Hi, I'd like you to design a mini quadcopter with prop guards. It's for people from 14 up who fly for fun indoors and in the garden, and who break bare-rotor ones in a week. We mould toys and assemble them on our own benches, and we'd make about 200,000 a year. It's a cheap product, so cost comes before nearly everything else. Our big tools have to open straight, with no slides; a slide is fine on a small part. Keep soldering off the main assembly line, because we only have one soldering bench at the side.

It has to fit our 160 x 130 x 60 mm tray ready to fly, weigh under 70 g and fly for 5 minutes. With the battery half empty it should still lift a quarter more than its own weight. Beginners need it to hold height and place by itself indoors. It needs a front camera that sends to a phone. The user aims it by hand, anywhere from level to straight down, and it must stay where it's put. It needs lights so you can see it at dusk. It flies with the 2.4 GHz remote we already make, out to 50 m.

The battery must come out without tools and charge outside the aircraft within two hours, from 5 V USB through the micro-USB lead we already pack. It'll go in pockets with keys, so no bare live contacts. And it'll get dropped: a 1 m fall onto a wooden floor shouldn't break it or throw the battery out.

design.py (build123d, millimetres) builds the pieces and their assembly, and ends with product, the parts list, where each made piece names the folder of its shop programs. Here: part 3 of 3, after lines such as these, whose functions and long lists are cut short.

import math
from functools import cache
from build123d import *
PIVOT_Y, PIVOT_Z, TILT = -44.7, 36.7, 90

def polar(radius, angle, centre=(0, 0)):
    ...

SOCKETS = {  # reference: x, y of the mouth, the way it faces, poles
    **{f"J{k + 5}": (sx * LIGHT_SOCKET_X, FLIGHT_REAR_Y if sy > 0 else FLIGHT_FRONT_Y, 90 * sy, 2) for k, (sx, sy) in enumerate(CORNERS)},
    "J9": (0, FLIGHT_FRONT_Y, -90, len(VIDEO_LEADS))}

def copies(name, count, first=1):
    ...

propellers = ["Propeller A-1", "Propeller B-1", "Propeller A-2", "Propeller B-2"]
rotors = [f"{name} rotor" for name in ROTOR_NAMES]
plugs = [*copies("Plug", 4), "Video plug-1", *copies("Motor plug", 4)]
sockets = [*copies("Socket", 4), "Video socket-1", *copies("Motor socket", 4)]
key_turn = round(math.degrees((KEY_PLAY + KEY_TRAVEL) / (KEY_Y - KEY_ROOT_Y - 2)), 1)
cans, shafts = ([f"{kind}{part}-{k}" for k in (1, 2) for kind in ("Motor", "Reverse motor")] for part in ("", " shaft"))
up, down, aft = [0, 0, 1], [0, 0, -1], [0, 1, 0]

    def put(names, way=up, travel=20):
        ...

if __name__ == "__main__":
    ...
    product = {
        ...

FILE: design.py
        "order": [
            {"group": "charger", "steps": [{"put": ["Pack board-1"]}, put(["Charging socket-1"]), put(["Battery receptacle-1"])]},
            {"group": "pack", "steps": [{"put": ["Battery case-1"]}, put(["Cell-1", "Cell protection-1"]), put(["@charger"]), put(["Cell pad-1"]), put(["Battery lid-1"]),
                                        put(copies("Pack screw", 4))]},
            {"group": "flight", "steps": [{"put": ["Flight board-1"]}, put(["Barometer-1"]), put(["Switch-1", "Switch button-1"]), put(["Switch-2", "Switch button-2"]),
                                          put(sockets), put(["Battery header-1"], down), put(["Aerial-1"]), put(["Barometer foam-1"])]},
            {"group": "head", "steps": [{"put": ["Camera shell-1"]}, put(["Camera module-1", "Camera lens-1"], aft, 30), put(["Lens window-1"], [0, -1, 0]),
                                        put(["Lens bezel-1"], [0, -1, 0]), put(["Camera cover-1"], aft), put(["Friction ring-1"], [1, 0, 0], 10),
                                        put(["Friction ring-2"], [-1, 0, 0], 10)]},
            {"group": "panel", "steps": [{"put": ["Roof panel-1"]}, put(["Light pipe-1"], down), put(["Key pad-1"], down)]},
            {"group": "top", "steps": [{"put": ["Upper shell-1"]}, put(["@panel"], up, 25)]},
            {"group": "video", "steps": [{"put": ["Video board-1"]}, put(["Video aerial-1"])]},
            {"put": ["Lower frame-1"]},
            *[put([can, shaft], up, 40) for can, shaft in zip(cans, shafts)],  # each flat plug goes ahead, edgewise through the pod's slot and the floor's hole
            put(copies("Motor cap", 4), up, 25),
            put(copies("Light strip", 4)),
            put(["Belly camera-1", "Belly lens-1"], up, 35),
            put(["@video"], up, 30),  # the belly camera's flat cable stands up behind it and is plugged in from above
            put(copies("Screw", 2, 16)),
            put(["@head"], up, 30),  # its flat cable is plugged in before the flight board covers the socket
            put(["@flight"], up, 30),
            put(copies("Screw", 3, 13)),
            *[{"put": [plug], "path": [[round(v) for v in polar(14 if way == 90 else 4, way)] + [0], [0, 0, 15]]}
              for plug, (_, _, way, _) in zip(plugs, SOCKETS.values())],
            put(copies("Motor plug", 4)),
            put(propellers),
            put(["@top"], up, 30),
            put(copies("Screw", 12), down, 30),
            put(["@pack"], aft, 70),
        ],
        "show": [
            {"move": {"power key": key_turn}, "seconds": 0.3},
            {"move": {"power key": 0}, "light": True, "seconds": 0.3},
            {"move": {rotor: 720 * (-1) ** (k + 1) for k, rotor in enumerate(rotors)}, "seconds": 1.4},
            {"move": {**{rotor: 2160 * (-1) ** (k + 1) for k, rotor in enumerate(rotors)}, "camera tilt": TILT}, "seconds": 2, "steady": True},
            {"move": {**{rotor: 3600 * (-1) ** (k + 1) for k, rotor in enumerate(rotors)}, "camera tilt": 0}, "seconds": 2, "steady": True},
        ],
        "spec": {"size": [140, 115, 50], "grams": 52, "volts": 3.7, "watts": 15, "run_hours": round(5 / 60, 3)},
    }
